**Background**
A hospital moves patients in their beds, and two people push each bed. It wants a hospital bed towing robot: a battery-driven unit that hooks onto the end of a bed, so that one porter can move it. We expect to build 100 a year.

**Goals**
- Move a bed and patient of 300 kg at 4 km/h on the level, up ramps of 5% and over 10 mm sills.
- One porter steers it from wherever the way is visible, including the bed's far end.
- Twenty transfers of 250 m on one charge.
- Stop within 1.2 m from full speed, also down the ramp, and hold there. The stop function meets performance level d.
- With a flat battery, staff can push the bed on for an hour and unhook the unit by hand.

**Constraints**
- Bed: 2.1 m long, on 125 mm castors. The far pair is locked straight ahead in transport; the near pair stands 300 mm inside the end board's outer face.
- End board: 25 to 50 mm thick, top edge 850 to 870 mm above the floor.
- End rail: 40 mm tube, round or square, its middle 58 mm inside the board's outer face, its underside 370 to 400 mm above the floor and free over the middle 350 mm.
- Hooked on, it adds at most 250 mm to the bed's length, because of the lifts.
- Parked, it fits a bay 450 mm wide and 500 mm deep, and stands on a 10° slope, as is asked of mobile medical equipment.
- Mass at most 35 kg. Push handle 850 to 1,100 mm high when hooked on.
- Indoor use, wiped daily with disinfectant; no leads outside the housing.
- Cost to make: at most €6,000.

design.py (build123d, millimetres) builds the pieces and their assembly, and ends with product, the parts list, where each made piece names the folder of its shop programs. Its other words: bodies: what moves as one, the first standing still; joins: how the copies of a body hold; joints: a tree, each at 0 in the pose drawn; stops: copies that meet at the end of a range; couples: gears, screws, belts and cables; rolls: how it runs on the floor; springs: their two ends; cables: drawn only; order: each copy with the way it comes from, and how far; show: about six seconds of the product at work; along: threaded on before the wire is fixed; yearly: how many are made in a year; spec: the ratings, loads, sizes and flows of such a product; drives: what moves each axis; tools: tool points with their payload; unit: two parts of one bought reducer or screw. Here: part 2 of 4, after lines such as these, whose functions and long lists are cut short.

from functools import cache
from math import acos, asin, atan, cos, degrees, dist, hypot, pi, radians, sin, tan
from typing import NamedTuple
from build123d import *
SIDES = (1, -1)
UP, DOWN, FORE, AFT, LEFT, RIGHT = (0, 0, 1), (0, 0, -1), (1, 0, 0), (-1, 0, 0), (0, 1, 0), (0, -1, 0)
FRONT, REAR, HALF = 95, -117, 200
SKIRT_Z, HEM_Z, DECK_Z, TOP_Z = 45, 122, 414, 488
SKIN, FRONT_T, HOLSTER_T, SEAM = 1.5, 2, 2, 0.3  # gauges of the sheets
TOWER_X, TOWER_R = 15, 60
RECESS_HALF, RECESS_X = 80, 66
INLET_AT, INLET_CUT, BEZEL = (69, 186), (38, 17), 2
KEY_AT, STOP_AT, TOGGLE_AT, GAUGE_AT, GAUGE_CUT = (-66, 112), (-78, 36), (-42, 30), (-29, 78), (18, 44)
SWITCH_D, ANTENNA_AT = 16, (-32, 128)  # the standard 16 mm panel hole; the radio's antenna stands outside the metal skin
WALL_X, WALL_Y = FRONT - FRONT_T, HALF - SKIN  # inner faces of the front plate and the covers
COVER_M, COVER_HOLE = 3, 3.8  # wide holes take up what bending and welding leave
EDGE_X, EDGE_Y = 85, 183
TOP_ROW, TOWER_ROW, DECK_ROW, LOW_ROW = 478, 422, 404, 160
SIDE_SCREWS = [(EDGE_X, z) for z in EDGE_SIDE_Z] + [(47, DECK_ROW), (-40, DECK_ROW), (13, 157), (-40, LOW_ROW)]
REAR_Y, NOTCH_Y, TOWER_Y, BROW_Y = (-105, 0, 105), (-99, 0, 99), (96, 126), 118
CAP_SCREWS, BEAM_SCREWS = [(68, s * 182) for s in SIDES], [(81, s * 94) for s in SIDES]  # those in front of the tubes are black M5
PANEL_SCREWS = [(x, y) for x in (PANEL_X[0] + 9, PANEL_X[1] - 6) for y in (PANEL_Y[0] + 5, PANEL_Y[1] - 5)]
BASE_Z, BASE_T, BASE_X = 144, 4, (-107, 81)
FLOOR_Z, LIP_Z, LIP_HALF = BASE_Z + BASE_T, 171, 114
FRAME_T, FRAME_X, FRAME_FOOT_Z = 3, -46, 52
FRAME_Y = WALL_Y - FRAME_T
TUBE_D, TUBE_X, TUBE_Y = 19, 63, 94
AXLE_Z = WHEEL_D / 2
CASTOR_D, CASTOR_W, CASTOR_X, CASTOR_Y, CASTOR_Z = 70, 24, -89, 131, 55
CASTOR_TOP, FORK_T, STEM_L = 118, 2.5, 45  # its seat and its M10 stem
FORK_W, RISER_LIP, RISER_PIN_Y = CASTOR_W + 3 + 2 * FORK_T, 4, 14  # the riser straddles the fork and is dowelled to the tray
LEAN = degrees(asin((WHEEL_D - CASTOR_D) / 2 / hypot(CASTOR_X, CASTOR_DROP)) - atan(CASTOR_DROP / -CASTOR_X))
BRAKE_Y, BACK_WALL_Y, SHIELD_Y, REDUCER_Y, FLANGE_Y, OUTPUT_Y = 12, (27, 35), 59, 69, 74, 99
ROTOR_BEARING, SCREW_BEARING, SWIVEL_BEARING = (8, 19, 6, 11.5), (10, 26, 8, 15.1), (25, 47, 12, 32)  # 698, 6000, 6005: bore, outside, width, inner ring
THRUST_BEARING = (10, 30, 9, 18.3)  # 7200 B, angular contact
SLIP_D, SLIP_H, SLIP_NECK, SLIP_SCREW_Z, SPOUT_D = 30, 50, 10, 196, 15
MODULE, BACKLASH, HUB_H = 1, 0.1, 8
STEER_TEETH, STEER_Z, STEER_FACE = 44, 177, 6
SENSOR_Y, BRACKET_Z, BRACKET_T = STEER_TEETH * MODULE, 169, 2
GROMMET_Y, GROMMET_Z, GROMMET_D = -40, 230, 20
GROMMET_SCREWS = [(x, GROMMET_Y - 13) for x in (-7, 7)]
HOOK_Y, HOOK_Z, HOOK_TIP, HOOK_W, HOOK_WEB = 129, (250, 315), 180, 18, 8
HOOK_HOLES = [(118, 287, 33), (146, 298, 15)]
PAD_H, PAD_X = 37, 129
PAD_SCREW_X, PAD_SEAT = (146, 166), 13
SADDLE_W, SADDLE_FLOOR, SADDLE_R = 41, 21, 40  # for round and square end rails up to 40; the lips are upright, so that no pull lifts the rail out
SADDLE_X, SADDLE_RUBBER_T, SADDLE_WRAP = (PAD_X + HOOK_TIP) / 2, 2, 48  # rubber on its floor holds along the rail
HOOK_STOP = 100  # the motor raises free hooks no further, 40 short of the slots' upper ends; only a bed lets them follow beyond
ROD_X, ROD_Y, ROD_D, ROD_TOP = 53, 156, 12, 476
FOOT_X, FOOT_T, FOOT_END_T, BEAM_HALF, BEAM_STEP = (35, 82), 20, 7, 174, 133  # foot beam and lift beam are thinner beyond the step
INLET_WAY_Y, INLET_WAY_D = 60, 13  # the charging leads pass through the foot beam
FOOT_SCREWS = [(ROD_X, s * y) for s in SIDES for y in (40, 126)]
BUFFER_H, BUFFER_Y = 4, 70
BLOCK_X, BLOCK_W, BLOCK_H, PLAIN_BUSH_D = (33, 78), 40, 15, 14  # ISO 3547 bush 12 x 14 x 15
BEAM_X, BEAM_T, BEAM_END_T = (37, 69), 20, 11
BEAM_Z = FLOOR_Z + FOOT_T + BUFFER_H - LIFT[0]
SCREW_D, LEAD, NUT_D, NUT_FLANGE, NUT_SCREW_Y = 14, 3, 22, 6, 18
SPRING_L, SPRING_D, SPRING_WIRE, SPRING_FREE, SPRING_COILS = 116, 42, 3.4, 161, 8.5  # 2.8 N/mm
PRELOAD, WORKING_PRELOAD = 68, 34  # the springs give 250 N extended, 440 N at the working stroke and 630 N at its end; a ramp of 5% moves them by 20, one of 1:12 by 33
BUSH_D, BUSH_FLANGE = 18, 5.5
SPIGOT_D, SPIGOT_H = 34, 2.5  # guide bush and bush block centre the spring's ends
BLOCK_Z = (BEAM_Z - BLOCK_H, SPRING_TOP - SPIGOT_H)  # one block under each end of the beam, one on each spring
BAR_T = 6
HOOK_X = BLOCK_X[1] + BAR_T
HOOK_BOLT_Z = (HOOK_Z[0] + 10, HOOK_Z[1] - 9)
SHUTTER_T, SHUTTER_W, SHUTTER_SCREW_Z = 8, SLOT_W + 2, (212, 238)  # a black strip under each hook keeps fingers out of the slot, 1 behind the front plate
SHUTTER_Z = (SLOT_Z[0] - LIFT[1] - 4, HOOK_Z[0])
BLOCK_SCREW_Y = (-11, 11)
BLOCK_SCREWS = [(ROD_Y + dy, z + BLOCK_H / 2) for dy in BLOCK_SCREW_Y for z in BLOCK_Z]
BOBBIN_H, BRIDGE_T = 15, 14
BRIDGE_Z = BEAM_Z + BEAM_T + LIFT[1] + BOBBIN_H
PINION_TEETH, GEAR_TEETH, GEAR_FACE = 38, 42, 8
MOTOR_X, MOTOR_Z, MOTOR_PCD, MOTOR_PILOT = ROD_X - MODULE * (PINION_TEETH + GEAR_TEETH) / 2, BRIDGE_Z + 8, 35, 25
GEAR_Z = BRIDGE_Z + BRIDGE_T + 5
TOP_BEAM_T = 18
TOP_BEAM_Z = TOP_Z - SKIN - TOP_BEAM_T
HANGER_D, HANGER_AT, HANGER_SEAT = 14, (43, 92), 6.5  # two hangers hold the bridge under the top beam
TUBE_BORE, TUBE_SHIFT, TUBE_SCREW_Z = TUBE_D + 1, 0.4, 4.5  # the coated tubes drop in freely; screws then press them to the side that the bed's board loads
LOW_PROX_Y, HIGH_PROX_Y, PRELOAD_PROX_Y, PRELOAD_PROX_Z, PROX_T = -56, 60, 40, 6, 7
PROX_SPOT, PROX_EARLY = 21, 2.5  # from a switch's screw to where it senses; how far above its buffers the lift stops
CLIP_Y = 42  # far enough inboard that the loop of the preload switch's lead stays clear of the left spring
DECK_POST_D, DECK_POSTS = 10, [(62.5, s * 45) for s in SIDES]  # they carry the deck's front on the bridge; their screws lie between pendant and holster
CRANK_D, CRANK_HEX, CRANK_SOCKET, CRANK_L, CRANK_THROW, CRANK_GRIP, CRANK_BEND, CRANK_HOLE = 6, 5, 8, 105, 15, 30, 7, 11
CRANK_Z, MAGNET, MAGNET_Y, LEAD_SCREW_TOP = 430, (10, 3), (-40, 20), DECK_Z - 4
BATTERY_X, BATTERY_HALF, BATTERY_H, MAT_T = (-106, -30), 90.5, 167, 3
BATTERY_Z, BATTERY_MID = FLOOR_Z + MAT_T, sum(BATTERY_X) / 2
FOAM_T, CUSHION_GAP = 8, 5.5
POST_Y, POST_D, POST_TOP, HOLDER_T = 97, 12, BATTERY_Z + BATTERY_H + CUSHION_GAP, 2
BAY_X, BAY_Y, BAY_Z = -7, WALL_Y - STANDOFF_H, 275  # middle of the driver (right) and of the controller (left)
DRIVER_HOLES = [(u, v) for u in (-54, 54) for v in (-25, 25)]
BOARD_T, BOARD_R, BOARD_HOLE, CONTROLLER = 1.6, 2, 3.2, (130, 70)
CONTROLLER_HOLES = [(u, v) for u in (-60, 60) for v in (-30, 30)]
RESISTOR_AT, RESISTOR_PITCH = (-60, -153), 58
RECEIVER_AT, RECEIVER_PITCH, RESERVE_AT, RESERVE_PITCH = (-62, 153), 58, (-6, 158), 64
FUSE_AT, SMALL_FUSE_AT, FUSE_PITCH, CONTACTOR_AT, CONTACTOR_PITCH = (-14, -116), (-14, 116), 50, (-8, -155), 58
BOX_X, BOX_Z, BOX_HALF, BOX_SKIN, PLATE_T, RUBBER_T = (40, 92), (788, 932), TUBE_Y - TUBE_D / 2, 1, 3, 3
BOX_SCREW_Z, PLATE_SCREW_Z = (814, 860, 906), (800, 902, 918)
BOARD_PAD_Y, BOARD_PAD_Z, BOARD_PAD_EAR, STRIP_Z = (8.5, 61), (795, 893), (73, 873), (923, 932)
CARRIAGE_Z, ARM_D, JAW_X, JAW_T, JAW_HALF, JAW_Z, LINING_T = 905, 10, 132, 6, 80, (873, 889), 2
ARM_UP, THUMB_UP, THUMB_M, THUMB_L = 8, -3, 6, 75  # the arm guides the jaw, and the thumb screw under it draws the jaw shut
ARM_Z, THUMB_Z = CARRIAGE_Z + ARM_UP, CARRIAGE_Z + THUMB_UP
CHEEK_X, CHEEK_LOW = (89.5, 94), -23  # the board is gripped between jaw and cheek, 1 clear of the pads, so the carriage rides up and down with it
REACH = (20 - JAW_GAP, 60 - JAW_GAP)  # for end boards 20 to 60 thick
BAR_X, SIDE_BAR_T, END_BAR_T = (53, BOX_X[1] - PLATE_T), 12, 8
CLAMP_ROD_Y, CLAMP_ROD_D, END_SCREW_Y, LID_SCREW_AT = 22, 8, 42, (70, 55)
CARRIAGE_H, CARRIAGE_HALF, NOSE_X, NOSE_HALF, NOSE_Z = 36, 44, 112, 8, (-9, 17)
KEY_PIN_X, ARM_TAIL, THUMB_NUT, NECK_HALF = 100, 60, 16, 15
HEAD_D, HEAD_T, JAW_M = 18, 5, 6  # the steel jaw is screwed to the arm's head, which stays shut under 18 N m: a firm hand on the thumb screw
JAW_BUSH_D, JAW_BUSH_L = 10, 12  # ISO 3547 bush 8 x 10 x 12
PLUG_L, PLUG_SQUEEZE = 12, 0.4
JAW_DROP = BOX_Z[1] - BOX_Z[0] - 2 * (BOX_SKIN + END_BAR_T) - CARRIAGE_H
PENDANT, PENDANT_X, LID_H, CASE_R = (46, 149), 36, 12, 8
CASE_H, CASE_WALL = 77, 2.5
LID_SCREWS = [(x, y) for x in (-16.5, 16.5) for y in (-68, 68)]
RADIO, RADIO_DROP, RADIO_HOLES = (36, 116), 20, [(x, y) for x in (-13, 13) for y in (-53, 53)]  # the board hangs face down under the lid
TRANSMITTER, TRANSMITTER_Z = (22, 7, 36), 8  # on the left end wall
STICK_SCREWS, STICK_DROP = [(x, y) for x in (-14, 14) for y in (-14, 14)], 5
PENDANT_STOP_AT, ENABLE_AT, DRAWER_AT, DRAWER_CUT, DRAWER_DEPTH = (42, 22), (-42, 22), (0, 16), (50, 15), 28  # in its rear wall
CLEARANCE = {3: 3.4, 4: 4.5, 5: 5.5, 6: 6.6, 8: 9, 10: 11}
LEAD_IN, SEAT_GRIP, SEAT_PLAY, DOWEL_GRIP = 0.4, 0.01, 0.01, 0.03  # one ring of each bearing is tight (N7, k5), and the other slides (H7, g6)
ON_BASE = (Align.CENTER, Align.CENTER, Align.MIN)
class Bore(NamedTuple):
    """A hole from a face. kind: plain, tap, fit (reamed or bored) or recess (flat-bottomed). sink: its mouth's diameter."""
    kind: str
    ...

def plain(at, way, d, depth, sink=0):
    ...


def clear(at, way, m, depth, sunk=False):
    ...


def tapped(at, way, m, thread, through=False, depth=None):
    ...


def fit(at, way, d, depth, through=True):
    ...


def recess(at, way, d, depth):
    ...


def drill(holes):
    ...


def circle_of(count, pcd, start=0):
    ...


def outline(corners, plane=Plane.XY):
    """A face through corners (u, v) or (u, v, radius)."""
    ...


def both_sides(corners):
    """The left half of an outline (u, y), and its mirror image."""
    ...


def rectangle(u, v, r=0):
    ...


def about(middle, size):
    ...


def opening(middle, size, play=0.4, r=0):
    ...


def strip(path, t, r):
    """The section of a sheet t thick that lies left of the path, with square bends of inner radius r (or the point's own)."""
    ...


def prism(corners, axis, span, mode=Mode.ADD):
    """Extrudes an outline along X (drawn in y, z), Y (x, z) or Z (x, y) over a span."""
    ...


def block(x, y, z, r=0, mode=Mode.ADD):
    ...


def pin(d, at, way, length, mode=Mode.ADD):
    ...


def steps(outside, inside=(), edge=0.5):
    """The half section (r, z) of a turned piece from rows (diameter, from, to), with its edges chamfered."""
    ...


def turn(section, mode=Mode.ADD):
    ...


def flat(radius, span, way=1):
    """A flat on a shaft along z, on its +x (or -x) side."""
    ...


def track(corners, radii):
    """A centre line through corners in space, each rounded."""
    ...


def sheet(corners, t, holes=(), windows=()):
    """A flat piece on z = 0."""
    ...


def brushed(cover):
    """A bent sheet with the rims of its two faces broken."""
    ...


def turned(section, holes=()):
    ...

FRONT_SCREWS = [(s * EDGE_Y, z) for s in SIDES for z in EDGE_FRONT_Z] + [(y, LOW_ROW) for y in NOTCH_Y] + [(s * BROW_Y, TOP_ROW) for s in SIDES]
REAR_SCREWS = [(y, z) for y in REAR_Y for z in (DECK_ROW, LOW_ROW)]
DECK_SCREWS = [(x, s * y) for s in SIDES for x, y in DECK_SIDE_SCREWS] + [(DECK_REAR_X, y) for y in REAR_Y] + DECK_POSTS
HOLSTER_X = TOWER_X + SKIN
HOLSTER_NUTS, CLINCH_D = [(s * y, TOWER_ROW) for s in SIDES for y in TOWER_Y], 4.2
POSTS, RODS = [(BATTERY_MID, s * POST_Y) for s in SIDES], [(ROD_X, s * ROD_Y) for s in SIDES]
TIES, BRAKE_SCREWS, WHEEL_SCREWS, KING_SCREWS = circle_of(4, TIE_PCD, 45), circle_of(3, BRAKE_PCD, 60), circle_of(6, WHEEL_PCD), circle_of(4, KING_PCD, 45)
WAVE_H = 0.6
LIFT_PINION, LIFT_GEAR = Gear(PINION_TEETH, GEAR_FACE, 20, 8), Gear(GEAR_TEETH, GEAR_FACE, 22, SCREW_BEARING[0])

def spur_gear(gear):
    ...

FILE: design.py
def make_cable_bracket():
    """Its grommet holds the slip ring's spout softly, so that the ring runs free on its own bearings."""
    with BuildPart() as part:
        prism(strip([(GROMMET_Y - 22, FLOOR_Z), (GROMMET_Y, FLOOR_Z), (GROMMET_Y, GROMMET_Z + 15)], BRACKET_T, BRACKET_T), "X", (-15, 15))
        drill([plain((0, GROMMET_Y, GROMMET_Z), RIGHT, GROMMET_D, BRACKET_T), *(clear((*p, FLOOR_Z), UP, 4, BRACKET_T) for p in GROMMET_SCREWS)])
    return part.part


def make_grommet():
    return turned(steps([(GROMMET_D + 3, -2, 0), (GROMMET_D, 0, BRACKET_T), (GROMMET_D + 3, BRACKET_T, BRACKET_T + 2)], [(SPOUT_D - 0.4, -2, BRACKET_T + 2)]))


def make_angle_sensor():
    """Its mounting face on z = 0."""
    return turned(steps([(22, -14, 0), (10, 0, 8)], [(0, -14, -12), (9, -12, -8), (6.05, -8, 8)], 0.3))


def make_angle_sensor_shaft():
    with BuildPart() as part:
        turn(steps([(8.9, -11.9, -8.1), (5.97, -8.1, 24)], edge=0.3))
        flat(2.5, (9, 24))
    return part.part


RISER_H = BASE_Z - CASTOR_TOP
RISER_HOLES = [clear((0, 0, RISER_H), DOWN, 10, RISER_H), *(fit((0, s * RISER_PIN_Y, RISER_H), DOWN, 4 - DOWEL_GRIP, 6.5, False) for s in SIDES)]


def make_castor_riser():
    """Its lips keep the fork pointing ahead."""
    with BuildPart() as part:
        block(about(0, 34), about(0, FORK_W + 2 * RISER_LIP), (-RISER_LIP, RISER_H), 2)
        block((-20, 20), about(0, FORK_W + 0.2), (-RISER_LIP, 0), mode=Mode.SUBTRACT)
        drill(RISER_HOLES)
    return part.part


FORK_H = CASTOR_TOP - CASTOR_Z


def make_castor_fork():
    """Its axle on the y axis."""
    inner = FORK_W / 2 - FORK_T
    with BuildPart() as part:
        prism([(-22, FORK_H), (-25, 30, 40), (-16, -16, 14), (16, -16, 14), (25, 30, 40), (22, FORK_H)], "Y", (-inner - FORK_T, inner + FORK_T))
        block((-30, 30), (-inner, inner), (-20, FORK_H - FORK_T), mode=Mode.SUBTRACT)
        pin(8, (0, -inner - FORK_T, 0), LEFT, 2 * (inner + FORK_T))
        for s in SIDES:
            pin(14, (0, s * (CASTOR_W / 2 + 0.1), 0), (0, s, 0), 2)
            with BuildSketch(Plane((0, s * (inner + FORK_T), 0), z_dir=(0, s, 0))):
                RegularPolygon(6.5, 6, major_radius=False)
            extrude(amount=4)
        turn(steps([(10, FORK_H - 1, FORK_H + STEM_L)], edge=0.8))
    return part.part


def make_castor_wheel():
    r, w = CASTOR_D / 2, CASTOR_W / 2
    return turned([(4.05, -w), (10, -w), (12, 3 - w), (21, 3 - w), (23, -w), (r, -w, 8), (r, w, 8), (23, w), (21, w - 3), (12, w - 3), (10, w), (4.05, w)])


# ---------------------------------------------------------------- lift: x and y as in the body, z from each piece's underside

TUBES = [(TUBE_X, s * TUBE_Y) for s in SIDES]
HANGERS = [(HANGER_AT[0], s * HANGER_AT[1]) for s in SIDES]
PROX_LOW_Z, PROX_HIGH_Z = FOOT_T + BUFFER_H + PROX_EARLY - PROX_SPOT, BRIDGE_T / 2
FOOT_HOLES = [fit((ROD_X, 0, FOOT_T), DOWN, THRUST_BEARING[1] + SEAT_PLAY, THRUST_BEARING[2], False), plain((ROD_X, 0, FOOT_T), DOWN, 25, FOOT_T),
              *(fit((*p, FOOT_END_T), DOWN, ROD_D, FOOT_END_T) for p in RODS), *(plain((x - TUBE_SHIFT, y, FOOT_T), DOWN, TUBE_BORE, FOOT_T, sink=TUBE_BORE + 2) for x, y in TUBES),
              *(tapped((*p, FOOT_T), DOWN, 6, FOOT_T, True) for p in FOOT_SCREWS), tapped((FOOT_X[0], LOW_PROX_Y, PROX_LOW_Z), FORE, 3, 7),
              plain((FOOT_X[0], INLET_WAY_Y, FOOT_T / 2), FORE, INLET_WAY_D, FOOT_X[1] - FOOT_X[0] - 8, sink=INLET_WAY_D + 1),
              *(plain((FOOT_X[0], y, FOOT_T / 2), FORE, 9.5, x - FOOT_X[0]) for x, y in TUBES),
              *(tapped((FOOT_X[1], y, FOOT_T / 2), AFT, 5, FOOT_X[1] - x, True) for x, y in TUBES)]


def stepped_beam(half, thick, end_t, holes):
    """From the left half of its plan; its top steps down at both ends."""
    with BuildPart() as part:
        prism(both_sides(half), "Z", (0, thick))
        for s in SIDES:
            block(FOOT_X, (s * BEAM_STEP, s * BEAM_HALF), (end_t, thick), mode=Mode.SUBTRACT)
        drill(holes)
    return part.part


def make_foot_beam():
    """Sets the rods, the tubes and the lead screw in line. The lower bush blocks come down over its ends."""
    half = [(72, 72, 10), (FOOT_X[1], 82, 6), (FOOT_X[1], 108, 6), (70, 120, 10), (70, BEAM_HALF, 6), (FOOT_X[0], BEAM_HALF, 6)]
    return stepped_beam(half, FOOT_T, FOOT_END_T, FOOT_HOLES)


NUT_SCREWS = [(ROD_X, s * NUT_SCREW_Y) for s in SIDES]
BEAM_HOLES = [fit((ROD_X, 0, BEAM_T), DOWN, NUT_D, BEAM_T), *(fit((*p, BEAM_END_T), DOWN, BUSH_D, BEAM_END_T) for p in RODS),
              *(tapped((*p, BEAM_T), DOWN, 5, BEAM_T, True) for p in NUT_SCREWS), tapped((BEAM_X[1], PRELOAD_PROX_Y, PRELOAD_PROX_Z), AFT, 3, 7)]


def make_lift_beam():
    """Its ends lie between the lower bush blocks and the springs."""
    notch = [(BEAM_X[1], TUBE_Y - 11.5, 2), (TUBE_X - 11.5, TUBE_Y - 11.5, 11), (TUBE_X - 11.5, TUBE_Y + 11.5, 11), (BEAM_X[1], TUBE_Y + 11.5, 2)]
    return stepped_beam([*notch, (BEAM_X[1], BEAM_HALF, 8), (BEAM_X[0], BEAM_HALF, 8)], BEAM_T, BEAM_END_T, BEAM_HOLES)


BUSH_SEAT, BUSH_BORE = BEAM_END_T + BUSH_FLANGE, ROD_D + 0.3
BUSH_TOP = BLOCK_Z[1] - BEAM_Z - PRELOAD
GUIDE_BUSH = steps([(BUSH_D + 0.08, 0, BEAM_END_T), (SPRING_D, BEAM_END_T, BUSH_SEAT), (SPIGOT_D, BUSH_SEAT, BUSH_TOP)], [(BUSH_BORE, 0, BUSH_TOP)])


def make_guide_bush():
    """Keeps the beam from turning, centres the spring and ends its travel; the spring holds its flange down."""
    return turned(GUIDE_BUSH)


def tube(outside, inside, length):
    return turned(rectangle((inside / 2, outside / 2), (0, length)))


def make_preload_spring():
    return tube(SPRING_D, SPRING_D - 2 * SPRING_WIRE, SPRING_L)


BLOCK_HOLES = [fit((ROD_X, 0, BLOCK_H), DOWN, PLAIN_BUSH_D, BLOCK_H), *(tapped((BLOCK_X[1], y, BLOCK_H / 2), AFT, 5, 12) for y in BLOCK_SCREW_Y)]


def make_bush_block():
    """The spigot under it stands in the spring's end coil; the lower blocks are the same piece."""
    with BuildPart() as part:
        block(BLOCK_X, about(0, BLOCK_W), (SPIGOT_H, BLOCK_H), 3)
        pin(SPIGOT_D, (ROD_X, 0, 0), UP, SPIGOT_H)
        drill(BLOCK_HOLES)
    return part.part


SHUTTER_SCREWS = [(s * HOOK_Y, z) for s in SIDES for z in SHUTTER_SCREW_Z]
CROSSBAR_TAPS = [tapped((*p, BAR_T), DOWN, 4, BAR_T, True) for p in SHUTTER_SCREWS]


def make_crossbar():
    """Drawn in y and z. Its lower edge reaches the preload switch at the working stroke, its upper edge the switch on the bridge at the hooks' stop."""
    edge, crest = BEAM_Z + PRELOAD_PROX_Z + PROX_SPOT + WORKING_PRELOAD, BRIDGE_Z + PROX_HIGH_Z + PROX_SPOT - HOOK_STOP
    top, side = BLOCK_Z[1] + BLOCK_H, BEAM_HALF + 3
    half = [(HOOK_Y - 24, edge, 20), (ROD_Y - 21, BLOCK_Z[0], 6), (side, BLOCK_Z[0], 4), (side, top, 4), (HOOK_Y - 14, top, 6), (HOOK_Y - 40, crest, 20)]
    holes = [hole for s in SIDES for hole in (*(clear((s * HOOK_Y, z, 0), UP, 8, BAR_T) for z in HOOK_BOLT_Z), *(clear((s * y, z, 0), UP, 5, BAR_T) for y, z in BLOCK_SCREWS))]
    return sheet(half + [(-y, z, r) for y, z, r in reversed(half)], BAR_T, holes + CROSSBAR_TAPS)


SHUTTER_HOLES = [clear((0, z, SHUTTER_T), DOWN, 4, SHUTTER_T, sunk=True) for z in SHUTTER_SCREW_Z]


def make_shutter():
    """Drawn in y and z. It is long enough to close the slot under the highest hook, and sinks behind the skirt."""
    return sheet(rectangle(about(0, SHUTTER_W), SHUTTER_Z, 2), SHUTTER_T, SHUTTER_HOLES)


HOOK_TAPS = [*(tapped((HOOK_X, 0, z), FORE, 8, 12) for z in HOOK_BOLT_Z),
             tapped((PAD_SCREW_X[0], 0, HOOK_Z[1]), DOWN, 4, 11, True), tapped((PAD_SCREW_X[1], 0, HOOK_Z[1]), DOWN, 4, 9)]


def make_hook():
    """A gusset with two lightening holes between a root and a seat."""
    low, top, root = *HOOK_Z, HOOK_X + 17
    with BuildPart() as part:
        prism([(HOOK_X, low), (root, low), (HOOK_TIP, top - 7), (HOOK_TIP, top), (HOOK_X, top)], "Y", about(0, HOOK_WEB))
        prism([(HOOK_X, low), (root, low), (root, top - 5, 6), (HOOK_TIP, top - 5), (HOOK_TIP, top), (HOOK_X, top)], "Y", about(0, HOOK_W))
        for x, z, d in HOOK_HOLES:
            pin(d, (x, -HOOK_W, z), LEFT, 2 * HOOK_W, Mode.SUBTRACT)
        drill(HOOK_TAPS)
    return part.part


PAD_HOLES = [hole for x in PAD_SCREW_X for hole in (recess((x, 0, PAD_H), DOWN, 8, PAD_H - PAD_SEAT), clear((x, 0, PAD_SEAT), DOWN, 4, PAD_SEAT))]
SADDLE_CENTRE = (SADDLE_X, SADDLE_FLOOR + SADDLE_R)


def make_hook_pad():
    """A saddle for the bed's end rail, and a buffer at the root."""
    root, lips, r = HOOK_X + 4, about(SADDLE_X, SADDLE_W), SADDLE_R + SADDLE_RUBBER_T
    with BuildPart() as part:
        prism([(root, 0), (HOOK_TIP, 0), (HOOK_TIP, PAD_H, 2), (PAD_X, PAD_H, 2), (PAD_X, 3, 4.2), (root + 15, 3, 4.2), (root + 15, 14, 2), (root, 14, 2)], "Y", about(0, HOOK_W))
        with BuildSketch(Plane.XZ) as seat:
            with Locations(SADDLE_CENTRE):
                Circle(r)
                Rectangle(SADDLE_W, 2 * r + 2, mode=Mode.INTERSECT)
            fillet(seat.vertices().filter_by(lambda v: v.Y < PAD_H and v.X != SADDLE_X), 3.2)
        extrude(amount=HOOK_W, both=True, mode=Mode.SUBTRACT)
        chamfer([e for e in part.edges().filter_by(Axis.Y).group_by(Axis.Z)[-1] if lips[0] - 0.1 < e.center().X < lips[1] + 0.1], 1)
        drill(PAD_HOLES)
    return part.part


def make_saddle_lining():
    """A strip on the saddle's floor; its lowest line on the y axis."""
    centre = Pos(0, 0, SADDLE_R + SADDLE_RUBBER_T) * Rot(0, SADDLE_WRAP / 2, 0)
    section = outline(rectangle(about(0, HOOK_W), (-SADDLE_R - SADDLE_RUBBER_T, -SADDLE_R)), Plane.YZ)
    with BuildPart() as part:
        revolve(centre * section, Axis(centre.position, RIGHT), SADDLE_WRAP)
    return part.part


MOTOR_SCREWS = [(MOTOR_X + x, y) for x, y in circle_of(4, MOTOR_PCD, 45)]
BOBBINS = [(ROD_X, s * BUFFER_Y) for s in SIDES]
BRIDGE_HOLES = [fit((ROD_X, 0, 0), UP, SCREW_BEARING[1] + SEAT_PLAY, SCREW_BEARING[2] + WAVE_H, False), plain((ROD_X, 0, 0), UP, 21, BRIDGE_T),
                recess((MOTOR_X, 0, 0), UP, 43, MOTOR_Z - BRIDGE_Z), fit((MOTOR_X, 0, MOTOR_Z - BRIDGE_Z), UP, MOTOR_PILOT, BRIDGE_Z + BRIDGE_T - MOTOR_Z),
                *(clear((*p, MOTOR_Z - BRIDGE_Z), UP, 4, BRIDGE_Z + BRIDGE_T - MOTOR_Z) for p in MOTOR_SCREWS),
                *(clear((*p, 0), UP, 6, BRIDGE_T) for p in HANGERS), *(tapped((*p, 0), UP, 4, BRIDGE_T, True) for p in BOBBINS),
                *(clear((*p, 0), UP, 4, BRIDGE_T) for p in DECK_POSTS), tapped((BEAM_X[1], HIGH_PROX_Y, PROX_HIGH_Z), AFT, 3, 7)]


def make_bridge():
    """Carries the lift motor and the lead screw's upper bearing, which floats against a wave washer. It passes behind the handle's tubes."""
    behind, inside, end = TUBE_X - TUBE_D / 2 - 2, TUBE_Y - TUBE_D / 2 - 4, HANGER_AT[1] + 9
    half = [(BEAM_X[1], inside, 6), (behind, inside, 6.2), (behind, end, 6), (FOOT_X[0], end, 6), (FOOT_X[0], 27, 9), (MOTOR_X - 27, 27, 26)]
    return sheet(both_sides(half), BRIDGE_T, BRIDGE_HOLES)


HANGER_L = TOP_BEAM_Z - BRIDGE_Z - BRIDGE_T
HANGER, HANGER_TAPS = steps([(HANGER_D, 0, HANGER_L)]), [tapped((0, 0, 0), UP, 6, 16), tapped((0, 0, HANGER_L), DOWN, 6, 16)]


def make_bridge_hanger():
    return turned(HANGER, HANGER_TAPS)


DECK_POST_L = DECK_Z - SKIN - BRIDGE_Z - BRIDGE_T
DECK_POST_TAPS = [tapped((0, 0, 0), UP, 4, 13), tapped((0, 0, DECK_POST_L), DOWN, COVER_M, 8)]


def make_deck_post():
    return turned(steps([(DECK_POST_D, 0, DECK_POST_L)], edge=0), DECK_POST_TAPS)


def make_lift_pinion():
    return spur_gear(LIFT_PINION)


def make_lift_gear():
    return spur_gear(LIFT_GEAR)


TOP_BEAM_X, ROD_SEAT = (HOLSTER_X + HOLSTER_T, WALL_X - FRAME_T), ROD_TOP - TOP_BEAM_Z
TOP_BEAM_HOLES = [*(fit((*p, 0), UP, ROD_D, ROD_SEAT, False) for p in RODS), *(recess((*p, TOP_BEAM_T), DOWN, 11, HANGER_SEAT) for p in RODS + HANGERS),
                  *(clear((*p, TOP_BEAM_T), DOWN, 6, TOP_BEAM_T) for p in RODS + HANGERS), *(tapped((*p, TOP_BEAM_T), DOWN, COVER_M, 8) for p in CAP_SCREWS),
                  *(tapped((*p, TOP_BEAM_T), DOWN, 5, 7.7) for p in BEAM_SCREWS),
                  *(plain((x + TUBE_SHIFT, y, TOP_BEAM_T), DOWN, TUBE_BORE, TOP_BEAM_T, sink=TUBE_BORE + 2) for x, y in TUBES),
                  *(tapped((WALL_X, y, TUBE_SCREW_Z), AFT, 5, WALL_X - x - 8, True) for x, y in TUBES),
                  *(hole for s in SIDES for hole in (tapped((EDGE_X, s * FRAME_Y, TOP_ROW - TOP_BEAM_Z), (0, -s, 0), COVER_M, 7),
                                                     tapped((TOP_BEAM_X[1], s * EDGE_Y, TOP_ROW - TOP_BEAM_Z), AFT, COVER_M, 7),
                                                     tapped((WALL_X, s * BROW_Y, TOP_ROW - TOP_BEAM_Z), AFT, COVER_M, 7),
                                                     *(tapped((TOP_BEAM_X[0], s * y, TOP_ROW - TOP_BEAM_Z), FORE, COVER_M, 8) for y in TOWER_Y)))]


def make_top_beam():
    """Its front bears on the front plate, and steps back behind the frames' flanges."""
    inner = RECESS_HALF + HOLSTER_T + 0.4
    half = [(WALL_X, BEAM_HALF - 8, 6), (TOP_BEAM_X[1], BEAM_HALF - 2, 6), (TOP_BEAM_X[1], FRAME_Y, FRAME_T + 0.5), (TOP_BEAM_X[0], FRAME_Y, TOWER_R - 2),
            (TOP_BEAM_X[0], inner, 3), (RECESS_X + HOLSTER_T + 0.4, inner, 4.2)]
    return sheet(both_sides(half), TOP_BEAM_T, TOP_BEAM_HOLES)


ROD_L = ROD_TOP - FLOOR_Z
ROD_TAPS = [tapped((0, 0, 0), UP, 6, 14), tapped((0, 0, ROD_L), DOWN, 6, 14)]


def make_guide_rod():
    return turned(steps([(ROD_D - 0.02, 0, ROD_L)]), ROD_TAPS)


def make_plain_bush():
    return turned(steps([(PLAIN_BUSH_D + 0.04, 0, BLOCK_H)], [(ROD_D + 0.05, 0, BLOCK_H)], 0.3))


def make_lead_screw():
    """Its height as in the body. The socket in its top takes the release crank."""
    low, hub, d = FLOOR_Z + FOOT_T, GEAR_Z + GEAR_FACE, SCREW_BEARING[0]
    with BuildPart() as part:
        turn(steps([(d + 0.005, low - THRUST_BEARING[2] - 1, low), (SCREW_D, low, BRIDGE_Z), (d + 0.005, BRIDGE_Z, MOTOR_Z + 1), (d - 0.03, MOTOR_Z + 1, LEAD_SCREW_TOP)]))
        flat(d / 2 - 0.5, (hub, hub + HUB_H))
        socket(CRANK_HEX + 0.1, LEAD_SCREW_TOP, CRANK_SOCKET)
    return part.part


def make_release_crank():
    """Its hexagon's end on z = 0."""
    path = track([(0, 0, CRANK_SOCKET), (0, 0, CRANK_L), (CRANK_THROW, 0, CRANK_L), (CRANK_THROW, 0, CRANK_L + CRANK_GRIP)], (CRANK_BEND, CRANK_BEND))
    with BuildPart() as part:
        with BuildSketch(Plane.XY.offset(CRANK_SOCKET)):
            Circle(CRANK_D / 2)
        sweep(path=path)
        with BuildSketch():
            RegularPolygon(CRANK_HEX / 2, 6, major_radius=False)
        extrude(amount=CRANK_SOCKET)
    return part.part


def make_lead_nut():
    with BuildPart() as part:
        turn(steps([(NUT_D - 0.04, 0, BEAM_T)]))
        block((-15, 15), (-24, 24), (BEAM_T, BEAM_T + NUT_FLANGE), 10)
        drill([plain((0, 0, 0), UP, SCREW_D + 0.1, BEAM_T + NUT_FLANGE), *(clear((0, y, BEAM_T), UP, 5, NUT_FLANGE) for _, y in NUT_SCREWS)])
    return part.part


GEARMOTOR_L = 112
GEARMOTOR_TAPS = [tapped((*p, 0), DOWN, 4, 8) for p in circle_of(4, MOTOR_PCD, 45)]


def make_lift_motor():
    """Its face on z = 0."""
    return turned(steps([(40, -GEARMOTOR_L, -42), (42, -42, 0), (MOTOR_PILOT - 0.04, 0, 2)], [(0, -GEARMOTOR_L, -20), (14, -20, -12), (8.05, -12, 2)]), GEARMOTOR_TAPS)


def make_lift_motor_shaft():
    with BuildPart() as part:
        turn(steps([(13.9, -19.9, -12.1), (7.97, -12.1, 27)]))
        flat(3.5, (8, 27))
    return part.part


def make_bobbin():
    return turned(steps([(15, -BOBBIN_H, 0), (4, 0, 10)]))


def make_buffer():
    return turned([(0, 0), (5, 0), (6, -BUFFER_H), (0, -BUFFER_H)])


PROX_L, CLIP_EYE = (-5, 27), 3.5


def make_proximity_switch():
    """Lies on z = 0 with its screw on the z axis. It senses through its flat faces."""
    return sheet(rectangle(PROX_L, (-6, 6), 1), PROX_T, [clear((0, 0, PROX_T), DOWN, 3, PROX_T, sunk=True)])


def make_cable_clip():
    """Lies on z = 0; the lead runs along x."""
    with BuildPart() as part:
        block((-6, 6), (-6, 6), (0, 1.5), 1)
        prism([(-3, 1.5), (3, 1.5), (3, 6.5, 2), (-3, 6.5, 2)], "X", (-4, 4))
        pin(2.6, (-4, 0, CLIP_EYE), FORE, 8, Mode.SUBTRACT)
    return part.part


# ---------------------------------------------------------------- board clamp: z from the carriage's middle where a piece moves with it

BOX_INNER_Z = (BOX_Z[0] + BOX_SKIN, BOX_Z[1] - BOX_SKIN)
BAR_Y = BOX_HALF - SIDE_BAR_T / 2
END_BAR_Z = (BOX_INNER_Z[0] + END_BAR_T / 2, BOX_INNER_Z[1] - END_BAR_T / 2)

PLATE_SCREWS, END_SCREWS = [(s * BAR_Y, z) for s in SIDES for z in PLATE_SCREW_Z], [(s * END_SCREW_Y, z) for s in SIDES for z in END_BAR_Z]
CLAMP_PLATE_SINKS = [clear((*p, PLATE_T), DOWN, 3, PLATE_T, sunk=True) for p in END_SCREWS]


def make_clamp_plate():
    """Drawn in y and z."""
    slot = rectangle(about(0, 2 * NOSE_HALF + 1), (CARRIAGE_Z + CHEEK_LOW - JAW_DROP - 1, CARRIAGE_Z + NOSE_Z[1] + 1), 0.5)
    return sheet(rectangle((-BOX_HALF, BOX_HALF), BOX_Z, 2), PLATE_T, [*CLAMP_PLATE_SINKS, *(clear((*p, 0), UP, 4, PLATE_T) for p in PLATE_SCREWS)], [slot])


def folded_clamp_cover():
    lip, rim, half = BAR_X[0] - SEAM, BAR_X[1] - SEAM, BOX_HALF - 2 * BOX_SKIN - 0.5
    with BuildPart() as part:
        prism(strip([(rim, BOX_Z[1]), (BOX_X[0], BOX_Z[1]), (BOX_X[0], BOX_Z[0]), (rim, BOX_Z[0])], BOX_SKIN, BOX_SKIN), "Y", (-half, half))
        prism(strip(both_sides([(lip, BOX_HALF), (BOX_X[0], BOX_HALF)]), BOX_SKIN, BOX_SKIN), "Z", (BOX_INNER_Z[0] + 1.5, BOX_INNER_Z[1] - 1.5))
        drill([clear((LID_SCREW_AT[0], s * LID_SCREW_AT[1], z), way, 3, BOX_SKIN) for s in SIDES for z, way in zip(BOX_Z, (UP, DOWN))])
    return part.part


def make_clamp_cover():
    return brushed(folded_clamp_cover())


SIDE_BAR_TAPS = [*(tapped((TUBE_X, SIDE_BAR_T / 2, z), RIGHT, 4, SIDE_BAR_T, True) for z in BOX_SCREW_Z), *(tapped((BAR_X[1], 0, z), AFT, 4, 9) for z in PLATE_SCREW_Z)]


def make_side_bar():
    with BuildPart() as part:
        block(BAR_X, about(0, SIDE_BAR_T), BOX_INNER_Z)
        drill(SIDE_BAR_TAPS)
    return part.part


END_BAR_HALF = BOX_HALF - SIDE_BAR_T - 0.5
END_BAR_HOLES = [hole for s in SIDES for hole in (fit((TUBE_X, s * CLAMP_ROD_Y, END_BAR_T / 2), DOWN, CLAMP_ROD_D, END_BAR_T),
                                                  tapped((LID_SCREW_AT[0], s * LID_SCREW_AT[1], END_BAR_T / 2), DOWN, 3, END_BAR_T, True),
                                                  tapped((BAR_X[1], s * END_SCREW_Y, 0), AFT, 3, 8.5))]


def make_end_bar():
    with BuildPart() as part:
        block(BAR_X, (-END_BAR_HALF, END_BAR_HALF), about(0, END_BAR_T))
        drill(END_BAR_HOLES)
    return part.part


def make_clamp_rod():
    return turned(steps([(CLAMP_ROD_D - 0.02, *BOX_INNER_Z)]))


CARRIAGE_X = about(TUBE_X, 18)
PLUG_Y = CLAMP_ROD_Y + CLAMP_ROD_D / 2 - PLUG_SQUEEZE
CARRIAGE_HOLES = [*(fit((TUBE_X, s * CLAMP_ROD_Y, CARRIAGE_H / 2), DOWN, JAW_BUSH_D, CARRIAGE_H) for s in SIDES), fit((NOSE_X, 0, ARM_UP), AFT, ARM_D, NOSE_X - CARRIAGE_X[0]),
                  Bore("plain", (CARRIAGE_X[0], 0, THUMB_UP), FORE, CLEARANCE[THUMB_M], NOSE_X - THUMB_NUT - CARRIAGE_X[0], through=False),
                  tapped((NOSE_X, 0, THUMB_UP), AFT, THUMB_M, THUMB_NUT, True),
                  fit((KEY_PIN_X, 0, NOSE_Z[1]), DOWN, 4 - DOWEL_GRIP, NOSE_Z[1] - ARM_UP - 3), tapped((TUBE_X, CARRIAGE_HALF, 0), RIGHT, 6, 8, depth=CARRIAGE_HALF - CLAMP_ROD_Y)]


def make_jaw_carriage():
    """Its nose and its cheek run in the clamp plate's slot."""
    with BuildPart() as part:
        prism(both_sides([(NOSE_X, NOSE_HALF, 2), (CARRIAGE_X[1], NOSE_HALF, 6.2), (CARRIAGE_X[1], CARRIAGE_HALF, 2), (CARRIAGE_X[0], CARRIAGE_HALF, 2)]),
              "Z", about(0, CARRIAGE_H))
        block((BAR_X[1] - 6, NOSE_X), about(0, CARRIAGE_H), (NOSE_Z[1], CARRIAGE_H), mode=Mode.SUBTRACT)
        block((CHEEK_X[1], NOSE_X), about(0, CARRIAGE_H), (-CARRIAGE_H, NOSE_Z[0]), mode=Mode.SUBTRACT)
        block(CHEEK_X, (-NOSE_HALF, NOSE_HALF), (CHEEK_LOW, NOSE_Z[0]))
        drill(CARRIAGE_HOLES)
    return part.part


def make_cheek_lining():
    """Drawn in y and z."""
    return sheet(rectangle((-NOSE_HALF, NOSE_HALF), (CHEEK_LOW, NOSE_Z[0] - 0.5), 1), LINING_T)


def make_jaw_bush():
    return turned(steps([(JAW_BUSH_D + 0.04, 0, JAW_BUSH_L)], [(CLAMP_ROD_D + 0.05, 0, JAW_BUSH_L)], 0.3))


ARM_FIT, HEAD_X, HEAD_FLAT = ARM_D - 0.08, (JAW_X - HEAD_T, JAW_X), ARM_D / 2
JAW_ARM = steps([(ARM_FIT, ARM_TAIL, HEAD_X[0]), (HEAD_D, *HEAD_X)], edge=0.4)
KEYWAY_W, KEYWAY_FLOOR = 4.1, 2.8
KEYWAY = (KEY_PIN_X - REACH[1] + 0.05, KEY_PIN_X - REACH[0] - 0.05)
ARM_TAPS = [tapped((0, 0, JAW_X), DOWN, JAW_M, 8)]


def make_jaw_arm():
    """Along z, its keyway toward +x. The flat under its head clears the thumb screw and its clip."""
    with BuildPart() as part:
        turn(JAW_ARM)
        prism(rectangle(about(0, KEYWAY_W), (KEYWAY[0] - KEYWAY_W / 2, KEYWAY[1] + KEYWAY_W / 2), KEYWAY_W / 2), "X", (KEYWAY_FLOOR, ARM_D), Mode.SUBTRACT)
        flat(HEAD_FLAT, HEAD_X, -1)
        drill(ARM_TAPS)
    return part.part


def make_jaw():
    """Drawn in z and -y, about the arm."""
    low, top = JAW_Z[0] - ARM_Z, JAW_Z[1] - ARM_Z
    half = [(HEAD_D / 2 + 1, NECK_HALF, 8), (top, NECK_HALF, 3), (top, JAW_HALF, 2), (low, JAW_HALF, 2)]
    return sheet(both_sides(half), JAW_T, [plain((0, 0, 0), UP, JAW_M + 0.3, JAW_T), plain((THUMB_UP - ARM_UP, 0, 0), UP, THUMB_M + 0.3, JAW_T)])


def make_jaw_lining():
    return sheet(rectangle((-JAW_HALF, JAW_HALF), JAW_Z, 2), LINING_T)


def make_board_pad():
    """Drawn in y and z; the right one is turned over."""
    (inner, outer), (low, top), (ear_y, ear_z) = BOARD_PAD_Y, BOARD_PAD_Z, BOARD_PAD_EAR
    return sheet([(inner, low, 2), (outer, low, 2), (outer, ear_z, 2), (ear_y, ear_z, 2), (ear_y, top, 2), (inner, top, 2)], RUBBER_T)


def make_top_strip():
    return sheet(rectangle(about(0, BOARD_PAD_Y[1] - 3), STRIP_Z, 1), RUBBER_T)


def make_friction_plug():
    """A set screw squeezes it onto one rod, so that the open jaw stays at its height."""
    return turned(steps([(4.8, 0, PLUG_L)], edge=0))


E_CLIP = (5, 11, 0.7)  # DIN 6799: groove, outside, thickness
THUMB_GROOVE = (-JAW_T - 0.1 - E_CLIP[2] - 0.05, -JAW_T - 0.1)


def make_thumb_screw():
    """Its collar bears on the jaw at z = 0; a clip behind the jaw takes the jaw along as it opens."""
    with BuildPart() as part:
        turn(steps([(THUMB_M, -THUMB_L, 0), (9, 0, 4), (22, 4, 12)]))
        turn(rectangle((E_CLIP[0] / 2, THUMB_M), THUMB_GROOVE), Mode.SUBTRACT)
        with Locations((0, 0, 4)), PolarLocations(11.8, 12):
            Cylinder(1.8, 8, align=ON_BASE, mode=Mode.SUBTRACT)
    return part.part


def make_thumb_clip():
    with BuildPart() as part:
        turn(rectangle((E_CLIP[0] / 2, E_CLIP[1] / 2), (0, E_CLIP[2])))
        block((0, E_CLIP[1]), about(0, 4.1), (0, E_CLIP[2]), mode=Mode.SUBTRACT)
    return part.part


# ---------------------------------------------------------------- electrics

BATTERY_POST = steps([(POST_D, 0, POST_TOP - FLOOR_Z)], edge=0)
POST_TAPS = [tapped((0, 0, 0), UP, 6, 14), tapped((0, 0, POST_TOP - FLOOR_Z), DOWN, 6, 14)]


def make_battery_post():
    return turned(BATTERY_POST, POST_TAPS)


def make_battery_clamp():
    """A channel over the pack; the underside of its web on z = 0."""
    x0, x1 = BATTERY_X[0] - 0.5, BATTERY_X[1] + 0.5
    with BuildPart() as part:
        prism(strip([(x0, -16), (x0, 0), (x1, 0), (x1, -16)], HOLDER_T, HOLDER_T), "Y", about(0, 2 * POST_Y + 20))
        drill([clear((*p, 0), UP, 6, HOLDER_T) for p in POSTS])
    return part.part


BATTERY_PLAN = rectangle((BATTERY_X[0] + 3, BATTERY_X[1] - 3), about(0, 2 * BATTERY_HALF - 6), 4)


def make_battery_mat():
    return sheet(BATTERY_PLAN, MAT_T)


def make_battery_cushion():
    """The clamp squeezes it by a third."""
    return sheet(BATTERY_PLAN, FOAM_T)


POLE_Y, POLE_Z, POLE_L = (-72, -48), 280, 6


def make_battery():
    with BuildPart() as part:
        block(BATTERY_X, (-BATTERY_HALF, BATTERY_HALF), (0, BATTERY_H), 5)
        for y in POLE_Y:
            pin(10, (BATTERY_X[1], y, POLE_Z - BATTERY_Z), FORE, POLE_L)
    return part.part


DRIVER_H, DRIVER_TERMINALS = 26, {"plus": (-40, -18), "minus": (-40, 18), "link": (38, 18), "motor 1": (-16, -8), "motor 2": (-16, 8), "resistor 1": (8, -22), "resistor 2": (8, -12)}


def make_wheel_driver():
    """On z = 0, with its terminal blocks on top."""
    with BuildPart() as part:
        block((-60, 60), (-33, 33), (0, 3), 3)
        block((-48, 48), (-33, 33), (3, DRIVER_H - 6), 2)
        for u in sorted({u for u, _ in DRIVER_TERMINALS.values()}):
            block(about(u, 12), (-26, 26), (DRIVER_H - 6, DRIVER_H))
        drill([clear((*p, 0), UP, 4, 3) for p in DRIVER_HOLES])
    return part.part


def footed_box(pitch, width, height):
    """A case with two screw feet and two terminals or sockets on top."""
    with BuildPart() as part:
        block(about(0, pitch + 10), about(0, width), (0, 4), 3)
        block(about(0, pitch - 10), about(0, width), (4, height - 6), 2)
        for x in about(0, 24):
            pin(8, (x, 0, height - 6), UP, 6)
        drill([clear((x, 0, 0), UP, 4, 4) for x in about(0, pitch)])
    return part.part


FUSE_H, CONTACTOR_H, CONTACTOR_W, RESISTOR_H, RECEIVER_H, RESERVE_H = 24, 46, 32, 26, 64, 48


def make_fuse_holder():
    return footed_box(FUSE_PITCH, 20, FUSE_H)


def make_contactor():
    return footed_box(CONTACTOR_PITCH, CONTACTOR_W, CONTACTOR_H)


def make_braking_resistor():
    return footed_box(RESISTOR_PITCH, 20, RESISTOR_H)


def make_safety_receiver():
    return footed_box(RECEIVER_PITCH, 30, RECEIVER_H)


def make_reserve_battery():
    return footed_box(RESERVE_PITCH, 56, RESERVE_H)


def bare_board(size, holes):
    return sheet(rectangle(about(0, size[0]), about(0, size[1]), BOARD_R), BOARD_T, [plain((*p, 0), UP, BOARD_HOLE, BOARD_T) for p in holes])


def make_controller_board():
    return bare_board(CONTROLLER, CONTROLLER_HOLES)


def snap_in(size, panel, depth):
    """A bezel on z = 0, a body below it, and a barb at each end behind the panel."""
    with BuildPart() as part:
        block(about(0, size[0] + 2 * BEZEL), about(0, size[1] + 2 * BEZEL), (0, BEZEL), 1.5)
        block(about(0, size[0]), about(0, size[1]), (-depth, 0))
        for s in SIDES:
            prism([(s * size[0] / 2, -panel - 0.1), (s * (size[0] / 2 + 0.7), -panel - 0.1), (s * size[0] / 2, -panel - 7)], "Y", about(0, 8))
    return part.part


INLET_DEPTH, INLET_POLES, GAUGE_DEPTH = 11, (-9, 0, 9), 20


def make_charging_inlet():
    """Its contacts are sunk, since the lift beam passes close behind them."""
    with BuildPart() as part:
        add(snap_in(INLET_CUT, BASE_T, INLET_DEPTH + 1))
        block(about(0, INLET_CUT[0] - 6), about(0, INLET_CUT[1] - 5), (-1, 2), 3, Mode.SUBTRACT)
        for x in INLET_POLES:
            pin(3, (x, 0, -INLET_DEPTH), UP, INLET_DEPTH, Mode.SUBTRACT)
    return part.part


def make_battery_gauge():
    return snap_in(GAUGE_CUT[::-1], SKIN, GAUGE_DEPTH)


SWITCH_L, SWITCH_THREAD, STOP_STROKE = 34, 12, 3


def switch_body(bezel_d, bezel_h):
    """For a 16 mm panel hole; the panel's face on z = 0."""
    return turned(steps([(14.5, -SWITCH_L, -SWITCH_THREAD), (SWITCH_D, -SWITCH_THREAD, 0), (bezel_d, 0, bezel_h)],
                        [(0, -SWITCH_L, -10), (11, -10, -4), (8.1, -4, bezel_h)]))


def make_key_switch():
    return switch_body(30, 10)


def make_key():
    with BuildPart() as part:
        turn(steps([(10.9, -9.9, -4.1), (8, -4.1, 11)], edge=0))
        prism(rectangle((-9, 9), (11, 26), 5), "X", (-1.2, 1.2))
    return part.part


def make_stop_switch():
    return switch_body(24, 7)


def make_stop_button():
    top = 7 + STOP_STROKE
    return turned([(0, -6), (5.45, -6), (5.45, -4), (4, -4), (4, top), (11, top), (11, top + 6, 4), (0, top + 6)])


def make_enable_switch():
    return switch_body(20, 2)


def make_enable_button():
    top = 2 + STOP_STROKE
    return turned([(0, -6), (5.45, -6), (5.45, -4), (4, -4), (4, top), (9, top), (9, top + 3, 2), (0, top + 3)])


def make_antenna():
    """A dome on a stud for a 16 mm panel hole."""
    return turned([(0, -SWITCH_THREAD), (SWITCH_D / 2, -SWITCH_THREAD), (SWITCH_D / 2, 0), (11, 0), (11, 9, 6), (0, 9)])


def make_hook_switch():
    return switch_body(24, 6)


def make_hook_knob():
    with BuildPart() as part:
        turn(steps([(10.9, -9.9, -4.1), (8, -4.1, 6.2), (20, 6.2, 9)], edge=0))
        block((-9, 9), (-2.5, 2.5), (9, 15), 2)
    return part.part


def hexagon_nut(across, bore, height):
    with BuildPart() as part:
        with BuildSketch():
            RegularPolygon(across / 2, 6, major_radius=False)
            Circle(bore / 2, mode=Mode.SUBTRACT)
        extrude(amount=height)
    return part.part


PANEL_NUT_H = 3


def make_panel_nut():
    return hexagon_nut(19, SWITCH_D, PANEL_NUT_H)


# ---------------------------------------------------------------- pendant: the middle of its underside at the origin

PENDANT_PLAN, PENDANT_ROOM = rectangle(about(0, PENDANT[0]), about(0, PENDANT[1]), CASE_R), \
    rectangle(about(0, PENDANT[0] - 2 * CASE_WALL), about(0, PENDANT[1] - 2 * CASE_WALL), CASE_R - CASE_WALL)
PILOT_D, LID_T, LID_SEAT, CASE_REAR = 2.2, 3, 3, -PENDANT[0] / 2


def make_pendant_case():
    with BuildPart() as part:
        prism(PENDANT_PLAN, "Z", (0, CASE_H))
        fillet(part.edges().group_by(Axis.Z)[0], 2)
        prism(PENDANT_ROOM, "Z", (CASE_WALL, CASE_H), Mode.SUBTRACT)
        for p in LID_SCREWS:
            pin(9.5, (*p, CASE_WALL), UP, CASE_H - CASE_WALL)
            pin(PILOT_D, (*p, CASE_H), DOWN, 9, Mode.SUBTRACT)
        drill([plain((CASE_REAR, *p), FORE, SWITCH_D + 0.4, CASE_WALL) for p in (PENDANT_STOP_AT, ENABLE_AT)])
        prism(opening(DRAWER_AT, DRAWER_CUT), "X", (CASE_REAR, CASE_REAR + CASE_WALL), Mode.SUBTRACT)
    return part.part


def make_pendant_lid():
    with BuildPart() as part:
        prism(PENDANT_PLAN, "Z", (0, LID_H))
        fillet(part.edges().group_by(Axis.Z)[-1], 2)
        prism(PENDANT_ROOM, "Z", (0, LID_H - LID_T), Mode.SUBTRACT)
        for p in LID_SCREWS:
            pin(9.5, (*p, 0), UP, LID_H - LID_T)
        for p in RADIO_HOLES:
            pin(6.5, (*p, -RADIO_DROP), UP, RADIO_DROP + LID_H - LID_T)
            pin(PILOT_D, (*p, -RADIO_DROP), UP, 9, Mode.SUBTRACT)
        drill([hole for p in LID_SCREWS for hole in (recess((*p, LID_H), DOWN, 6.2, LID_H - LID_SEAT), plain((*p, 0), UP, 3.2, LID_SEAT))])
        drill([plain((0, 0, LID_H), DOWN, 30.6, LID_T), *(clear((*p, LID_H), DOWN, 3, LID_T) for p in STICK_SCREWS)])
    return part.part


def make_pendant_board():
    return bare_board(RADIO, RADIO_HOLES)


TRANSMITTER_Y = (PENDANT[1] / 2 - CASE_WALL - TRANSMITTER[1], PENDANT[1] / 2 - CASE_WALL)


def make_safety_transmitter():
    with BuildPart() as part:
        block(about(0, TRANSMITTER[0]), TRANSMITTER_Y, (TRANSMITTER_Z, TRANSMITTER_Z + TRANSMITTER[2]), 1)
    return part.part


def make_cell_drawer():
    return snap_in(DRAWER_CUT, CASE_WALL, DRAWER_DEPTH)


STICK_FACE, JOYSTICK_H = STICK_DROP - LID_T, 24
JOYSTICK_TAPS = [tapped((*p, STICK_FACE), DOWN, 3, 7) for p in STICK_SCREWS]


def make_joystick():
    """The stick's pivot at the origin."""
    with BuildPart() as part:
        block((-18, 18), (-18, 18), (STICK_FACE - JOYSTICK_H, STICK_FACE), 3)
        pin(30, (0, 0, STICK_FACE), UP, LID_T)
        Sphere(8.05, mode=Mode.SUBTRACT)
        pin(13.5, (0, 0, 0), UP, STICK_DROP, Mode.SUBTRACT)
        drill(JOYSTICK_TAPS)
    return part.part


def make_joystick_knob():
    with BuildPart() as part:
        Sphere(8)
        turn([(0, 0), (3.5, 0), (3.5, 13), (14, 20, 1), (14, 24, 2), (0, 24)])
    return part.part


# ---------------------------------------------------------------- standard parts

def socket(across, top, depth):
    with BuildSketch(Plane.XY.offset(top)) as key:
        RegularPolygon(across / 2, 6, major_radius=False)
    extrude(key.sketch, -depth, mode=Mode.SUBTRACT)


@cache
def screw(name):
    """A socket screw by its standard's name; it bears on z = 0."""
    standard, size = name.split(" M")
    m, length = map(int, size.split("x"))
    r, tip = m / 2, min(0.12 * m, 0.6)
    head, dome = (d / 2 for d in {3: (5.5, 5.7), 4: (7, 7.6), 5: (8.5, 9.5), 6: (10, 10.5), 8: (13, 14)}[m])
    top, key, crown = {"ISO4762": (m, {3: 2.5, 4: 3, 5: 4, 6: 5, 8: 6}[m], [(r, 0), (head, 0), (head, 0.9 * m), (0.9 * head, m)]),
                       "ISO7380": (0.55 * m, 0.63 * m, [(r, 0), (dome, 0), (dome, 0.33 * m, 0.2 * m), (0.42 * m, 0.55 * m)]),
                       "ISO10642": (0, 0.63 * m, [(r, -0.62 * m), (1.12 * m, 0)]),
                       "ISO4026": (0, 0.5 * m, [(r, 0)])}[standard]
    with BuildPart() as part:
        turn([(0, -length), (r - tip, -length), (r, tip - length), *crown, (0, top)])
        socket(key, top, 0.4 * m)
    return part.part


@cache
def tapping_screw(length):
    return turned([(0, -length), (0.3, -length), (1.45, 2.3 - length), (1.45, 0), (2.75, 0), (2.75, 1.4), (1.8, 2.4), (0, 2.4)])


def dowel(d, length):
    return turned(steps([(d, 0, length)], edge=0.1 * d))


def ball_track(bearing, play):
    """Rows for steps(): the balls, which hold the rings together, are drawn as a rib in the inner ring's groove"""
    bore, _, width, land = bearing
    low, high = about(width / 2, width / 2 - play)
    return [(land + play, 0, low), ((land + bore) / 2 + play, low, high), (land + play, high, width)]


def inner_ring(bearing):
    return turned(steps(ball_track(bearing, 0), [(bearing[0], 0, bearing[2])], 0))


def outer_ring(bearing):
    return turned(steps([(bearing[1], 0, bearing[2])], ball_track(bearing, 0.1), 0.3))


def make_castor_nut():
    with BuildPart() as part:
        add(hexagon_nut(16, 10, 8.4))
        turn([(5, 8.4), (7.5, 8.4), (6.4, 11.4), (5, 11.4)])
    return part.part


def make_clinch_nut():
    return turned(steps([(CLINCH_D, -0.9, 0), (6.3, 0, 1.5)], [(3, -0.9, 1.5)], 0))


# ---------------------------------------------------------------- places

PARKED = Pos(0, 0, AXLE_Z) * Rot(0, -LEAN, 0) * Pos(0, 0, -AXLE_Z)  # it leans back onto its castors


def at(x=0, y=0, z=0):
    return PARKED * Pos(x, y, z)


def facing(point, way, x_dir=None):
    return PARKED * Location(Plane(point, x_dir=x_dir, z_dir=way))


def on_front(x, y=0):
    """For a flat piece drawn in y and z, its back on x."""
    return facing((x, y, 0), FORE, LEFT)


def on_axle(s, y=0):
    return facing((0, s * y, AXLE_Z), (0, s, 0), UP)


def in_bay(s):
    return facing((BAY_X, s * BAY_Y, BAY_Z), (0, -s, 0), UP)


def on_pendant(point, x_dir=None):
    """On the rear wall of its case."""
    return facing((PENDANT_X + CASE_REAR, point[0], DECK_Z + point[1]), AFT, x_dir)


def set_screw(gear_place, gear, flat_r, length):
    return gear_place * Location(Plane((flat_r + length, 0, gear.face + HUB_H / 2), z_dir=FORE))


PANEL_Z, LID_Z = DECK_Z + SKIN, DECK_Z + CASE_H
STICK_Z = LID_Z + LID_H - STICK_DROP
RADIO_PLACE = facing((PENDANT_X, 0, LID_Z - RADIO_DROP), DOWN, AFT)
STEER_TOP = STEER_Z + HUB_H + STEER_FACE
KING_GEAR_PLACE = facing((0, 0, STEER_TOP), DOWN, RIGHT)
SENSOR_TURN = Rot(0, 0, 180 / STEER_TEETH)
SENSOR_GEAR_PLACE = at(0, SENSOR_Y) * SENSOR_TURN * Location(Plane((0, 0, STEER_TOP), x_dir=FORE, z_dir=DOWN))
GEAR_TURN = Rot(0, 0, 180 / GEAR_TEETH)
PINION_PLACE, GEAR_PLACE = at(MOTOR_X, 0, GEAR_Z), at(ROD_X, 0, GEAR_Z) * GEAR_TURN
PROX_PLACES = [facing((FOOT_X[0], LOW_PROX_Y, FLOOR_Z + PROX_LOW_Z), AFT, UP), facing((BEAM_X[1], HIGH_PROX_Y, BRIDGE_Z + PROX_HIGH_Z), FORE, UP),
               facing((BEAM_X[1], PRELOAD_PROX_Y, BEAM_Z + PRELOAD_PROX_Z), FORE, UP)]
CLIPS = [(BEAM_X[0], CLIP_Y, BEAM_Z + BEAM_T / 2), (FOOT_X[0], CLIP_Y, BRIDGE_Z + BRIDGE_T / 2)]
THRUST_SEAT, SCREW_SEAT = at(ROD_X, 0, FLOOR_Z + FOOT_T - THRUST_BEARING[2]), at(ROD_X, 0, BRIDGE_Z)
SIDE_ROW = SIDE_SCREWS + [(EDGE_X, TOWER_ROW)]

# Screws by their job: standard, and the place of each copy. Those of the running gear, the lift and the jaw are set with medium threadlocker.
SCREWS = {
    "Side screw": ("ISO7380 M3x6", [facing((x, s * HALF, z), (0, s, 0)) for s in SIDES for x, z in SIDE_ROW]),
    "Rear screw": ("ISO7380 M3x6", [facing((REAR, *p), AFT) for p in REAR_SCREWS] + [facing((TOWER_X, s * y, TOWER_ROW), AFT) for s in SIDES for y in TOWER_Y]),
    "Front screw": ("ISO7380 M3x6", [facing((FRONT, *p), FORE) for p in FRONT_SCREWS]),
    "Deck screw": ("ISO7380 M3x6", [at(*p, DECK_Z) for p in DECK_SCREWS]),
    "Cap screw": ("ISO7380 M3x8", [at(*p, TOP_Z) for p in CAP_SCREWS]),
    "Beam screw": ("ISO7380 M5x8", [at(*p, TOP_Z) for p in BEAM_SCREWS]),
    "Tower screw": ("ISO7380 M3x10", [*(facing((EDGE_X, s * HALF, TOP_ROW), (0, s, 0)) for s in SIDES), *(facing((FRONT, s * EDGE_Y, TOP_ROW), FORE) for s in SIDES),
                                      *(facing((TOWER_X, s * y, TOP_ROW), AFT) for s in SIDES for y in TOWER_Y)]),
    "Panel screw": ("ISO7380 M3x6", [at(*p, PANEL_Z) for p in PANEL_SCREWS]),
    "Drive screw": ("ISO4762 M4x55", [on_axle(s, FLANGE_Y) * Pos(*p) for s in SIDES for p in TIES]),
    "Brake screw": ("ISO4762 M3x20", [on_axle(s, BRAKE_Y) * Pos(*p) * Rot(180, 0, 0) for s in SIDES for p in BRAKE_SCREWS]),
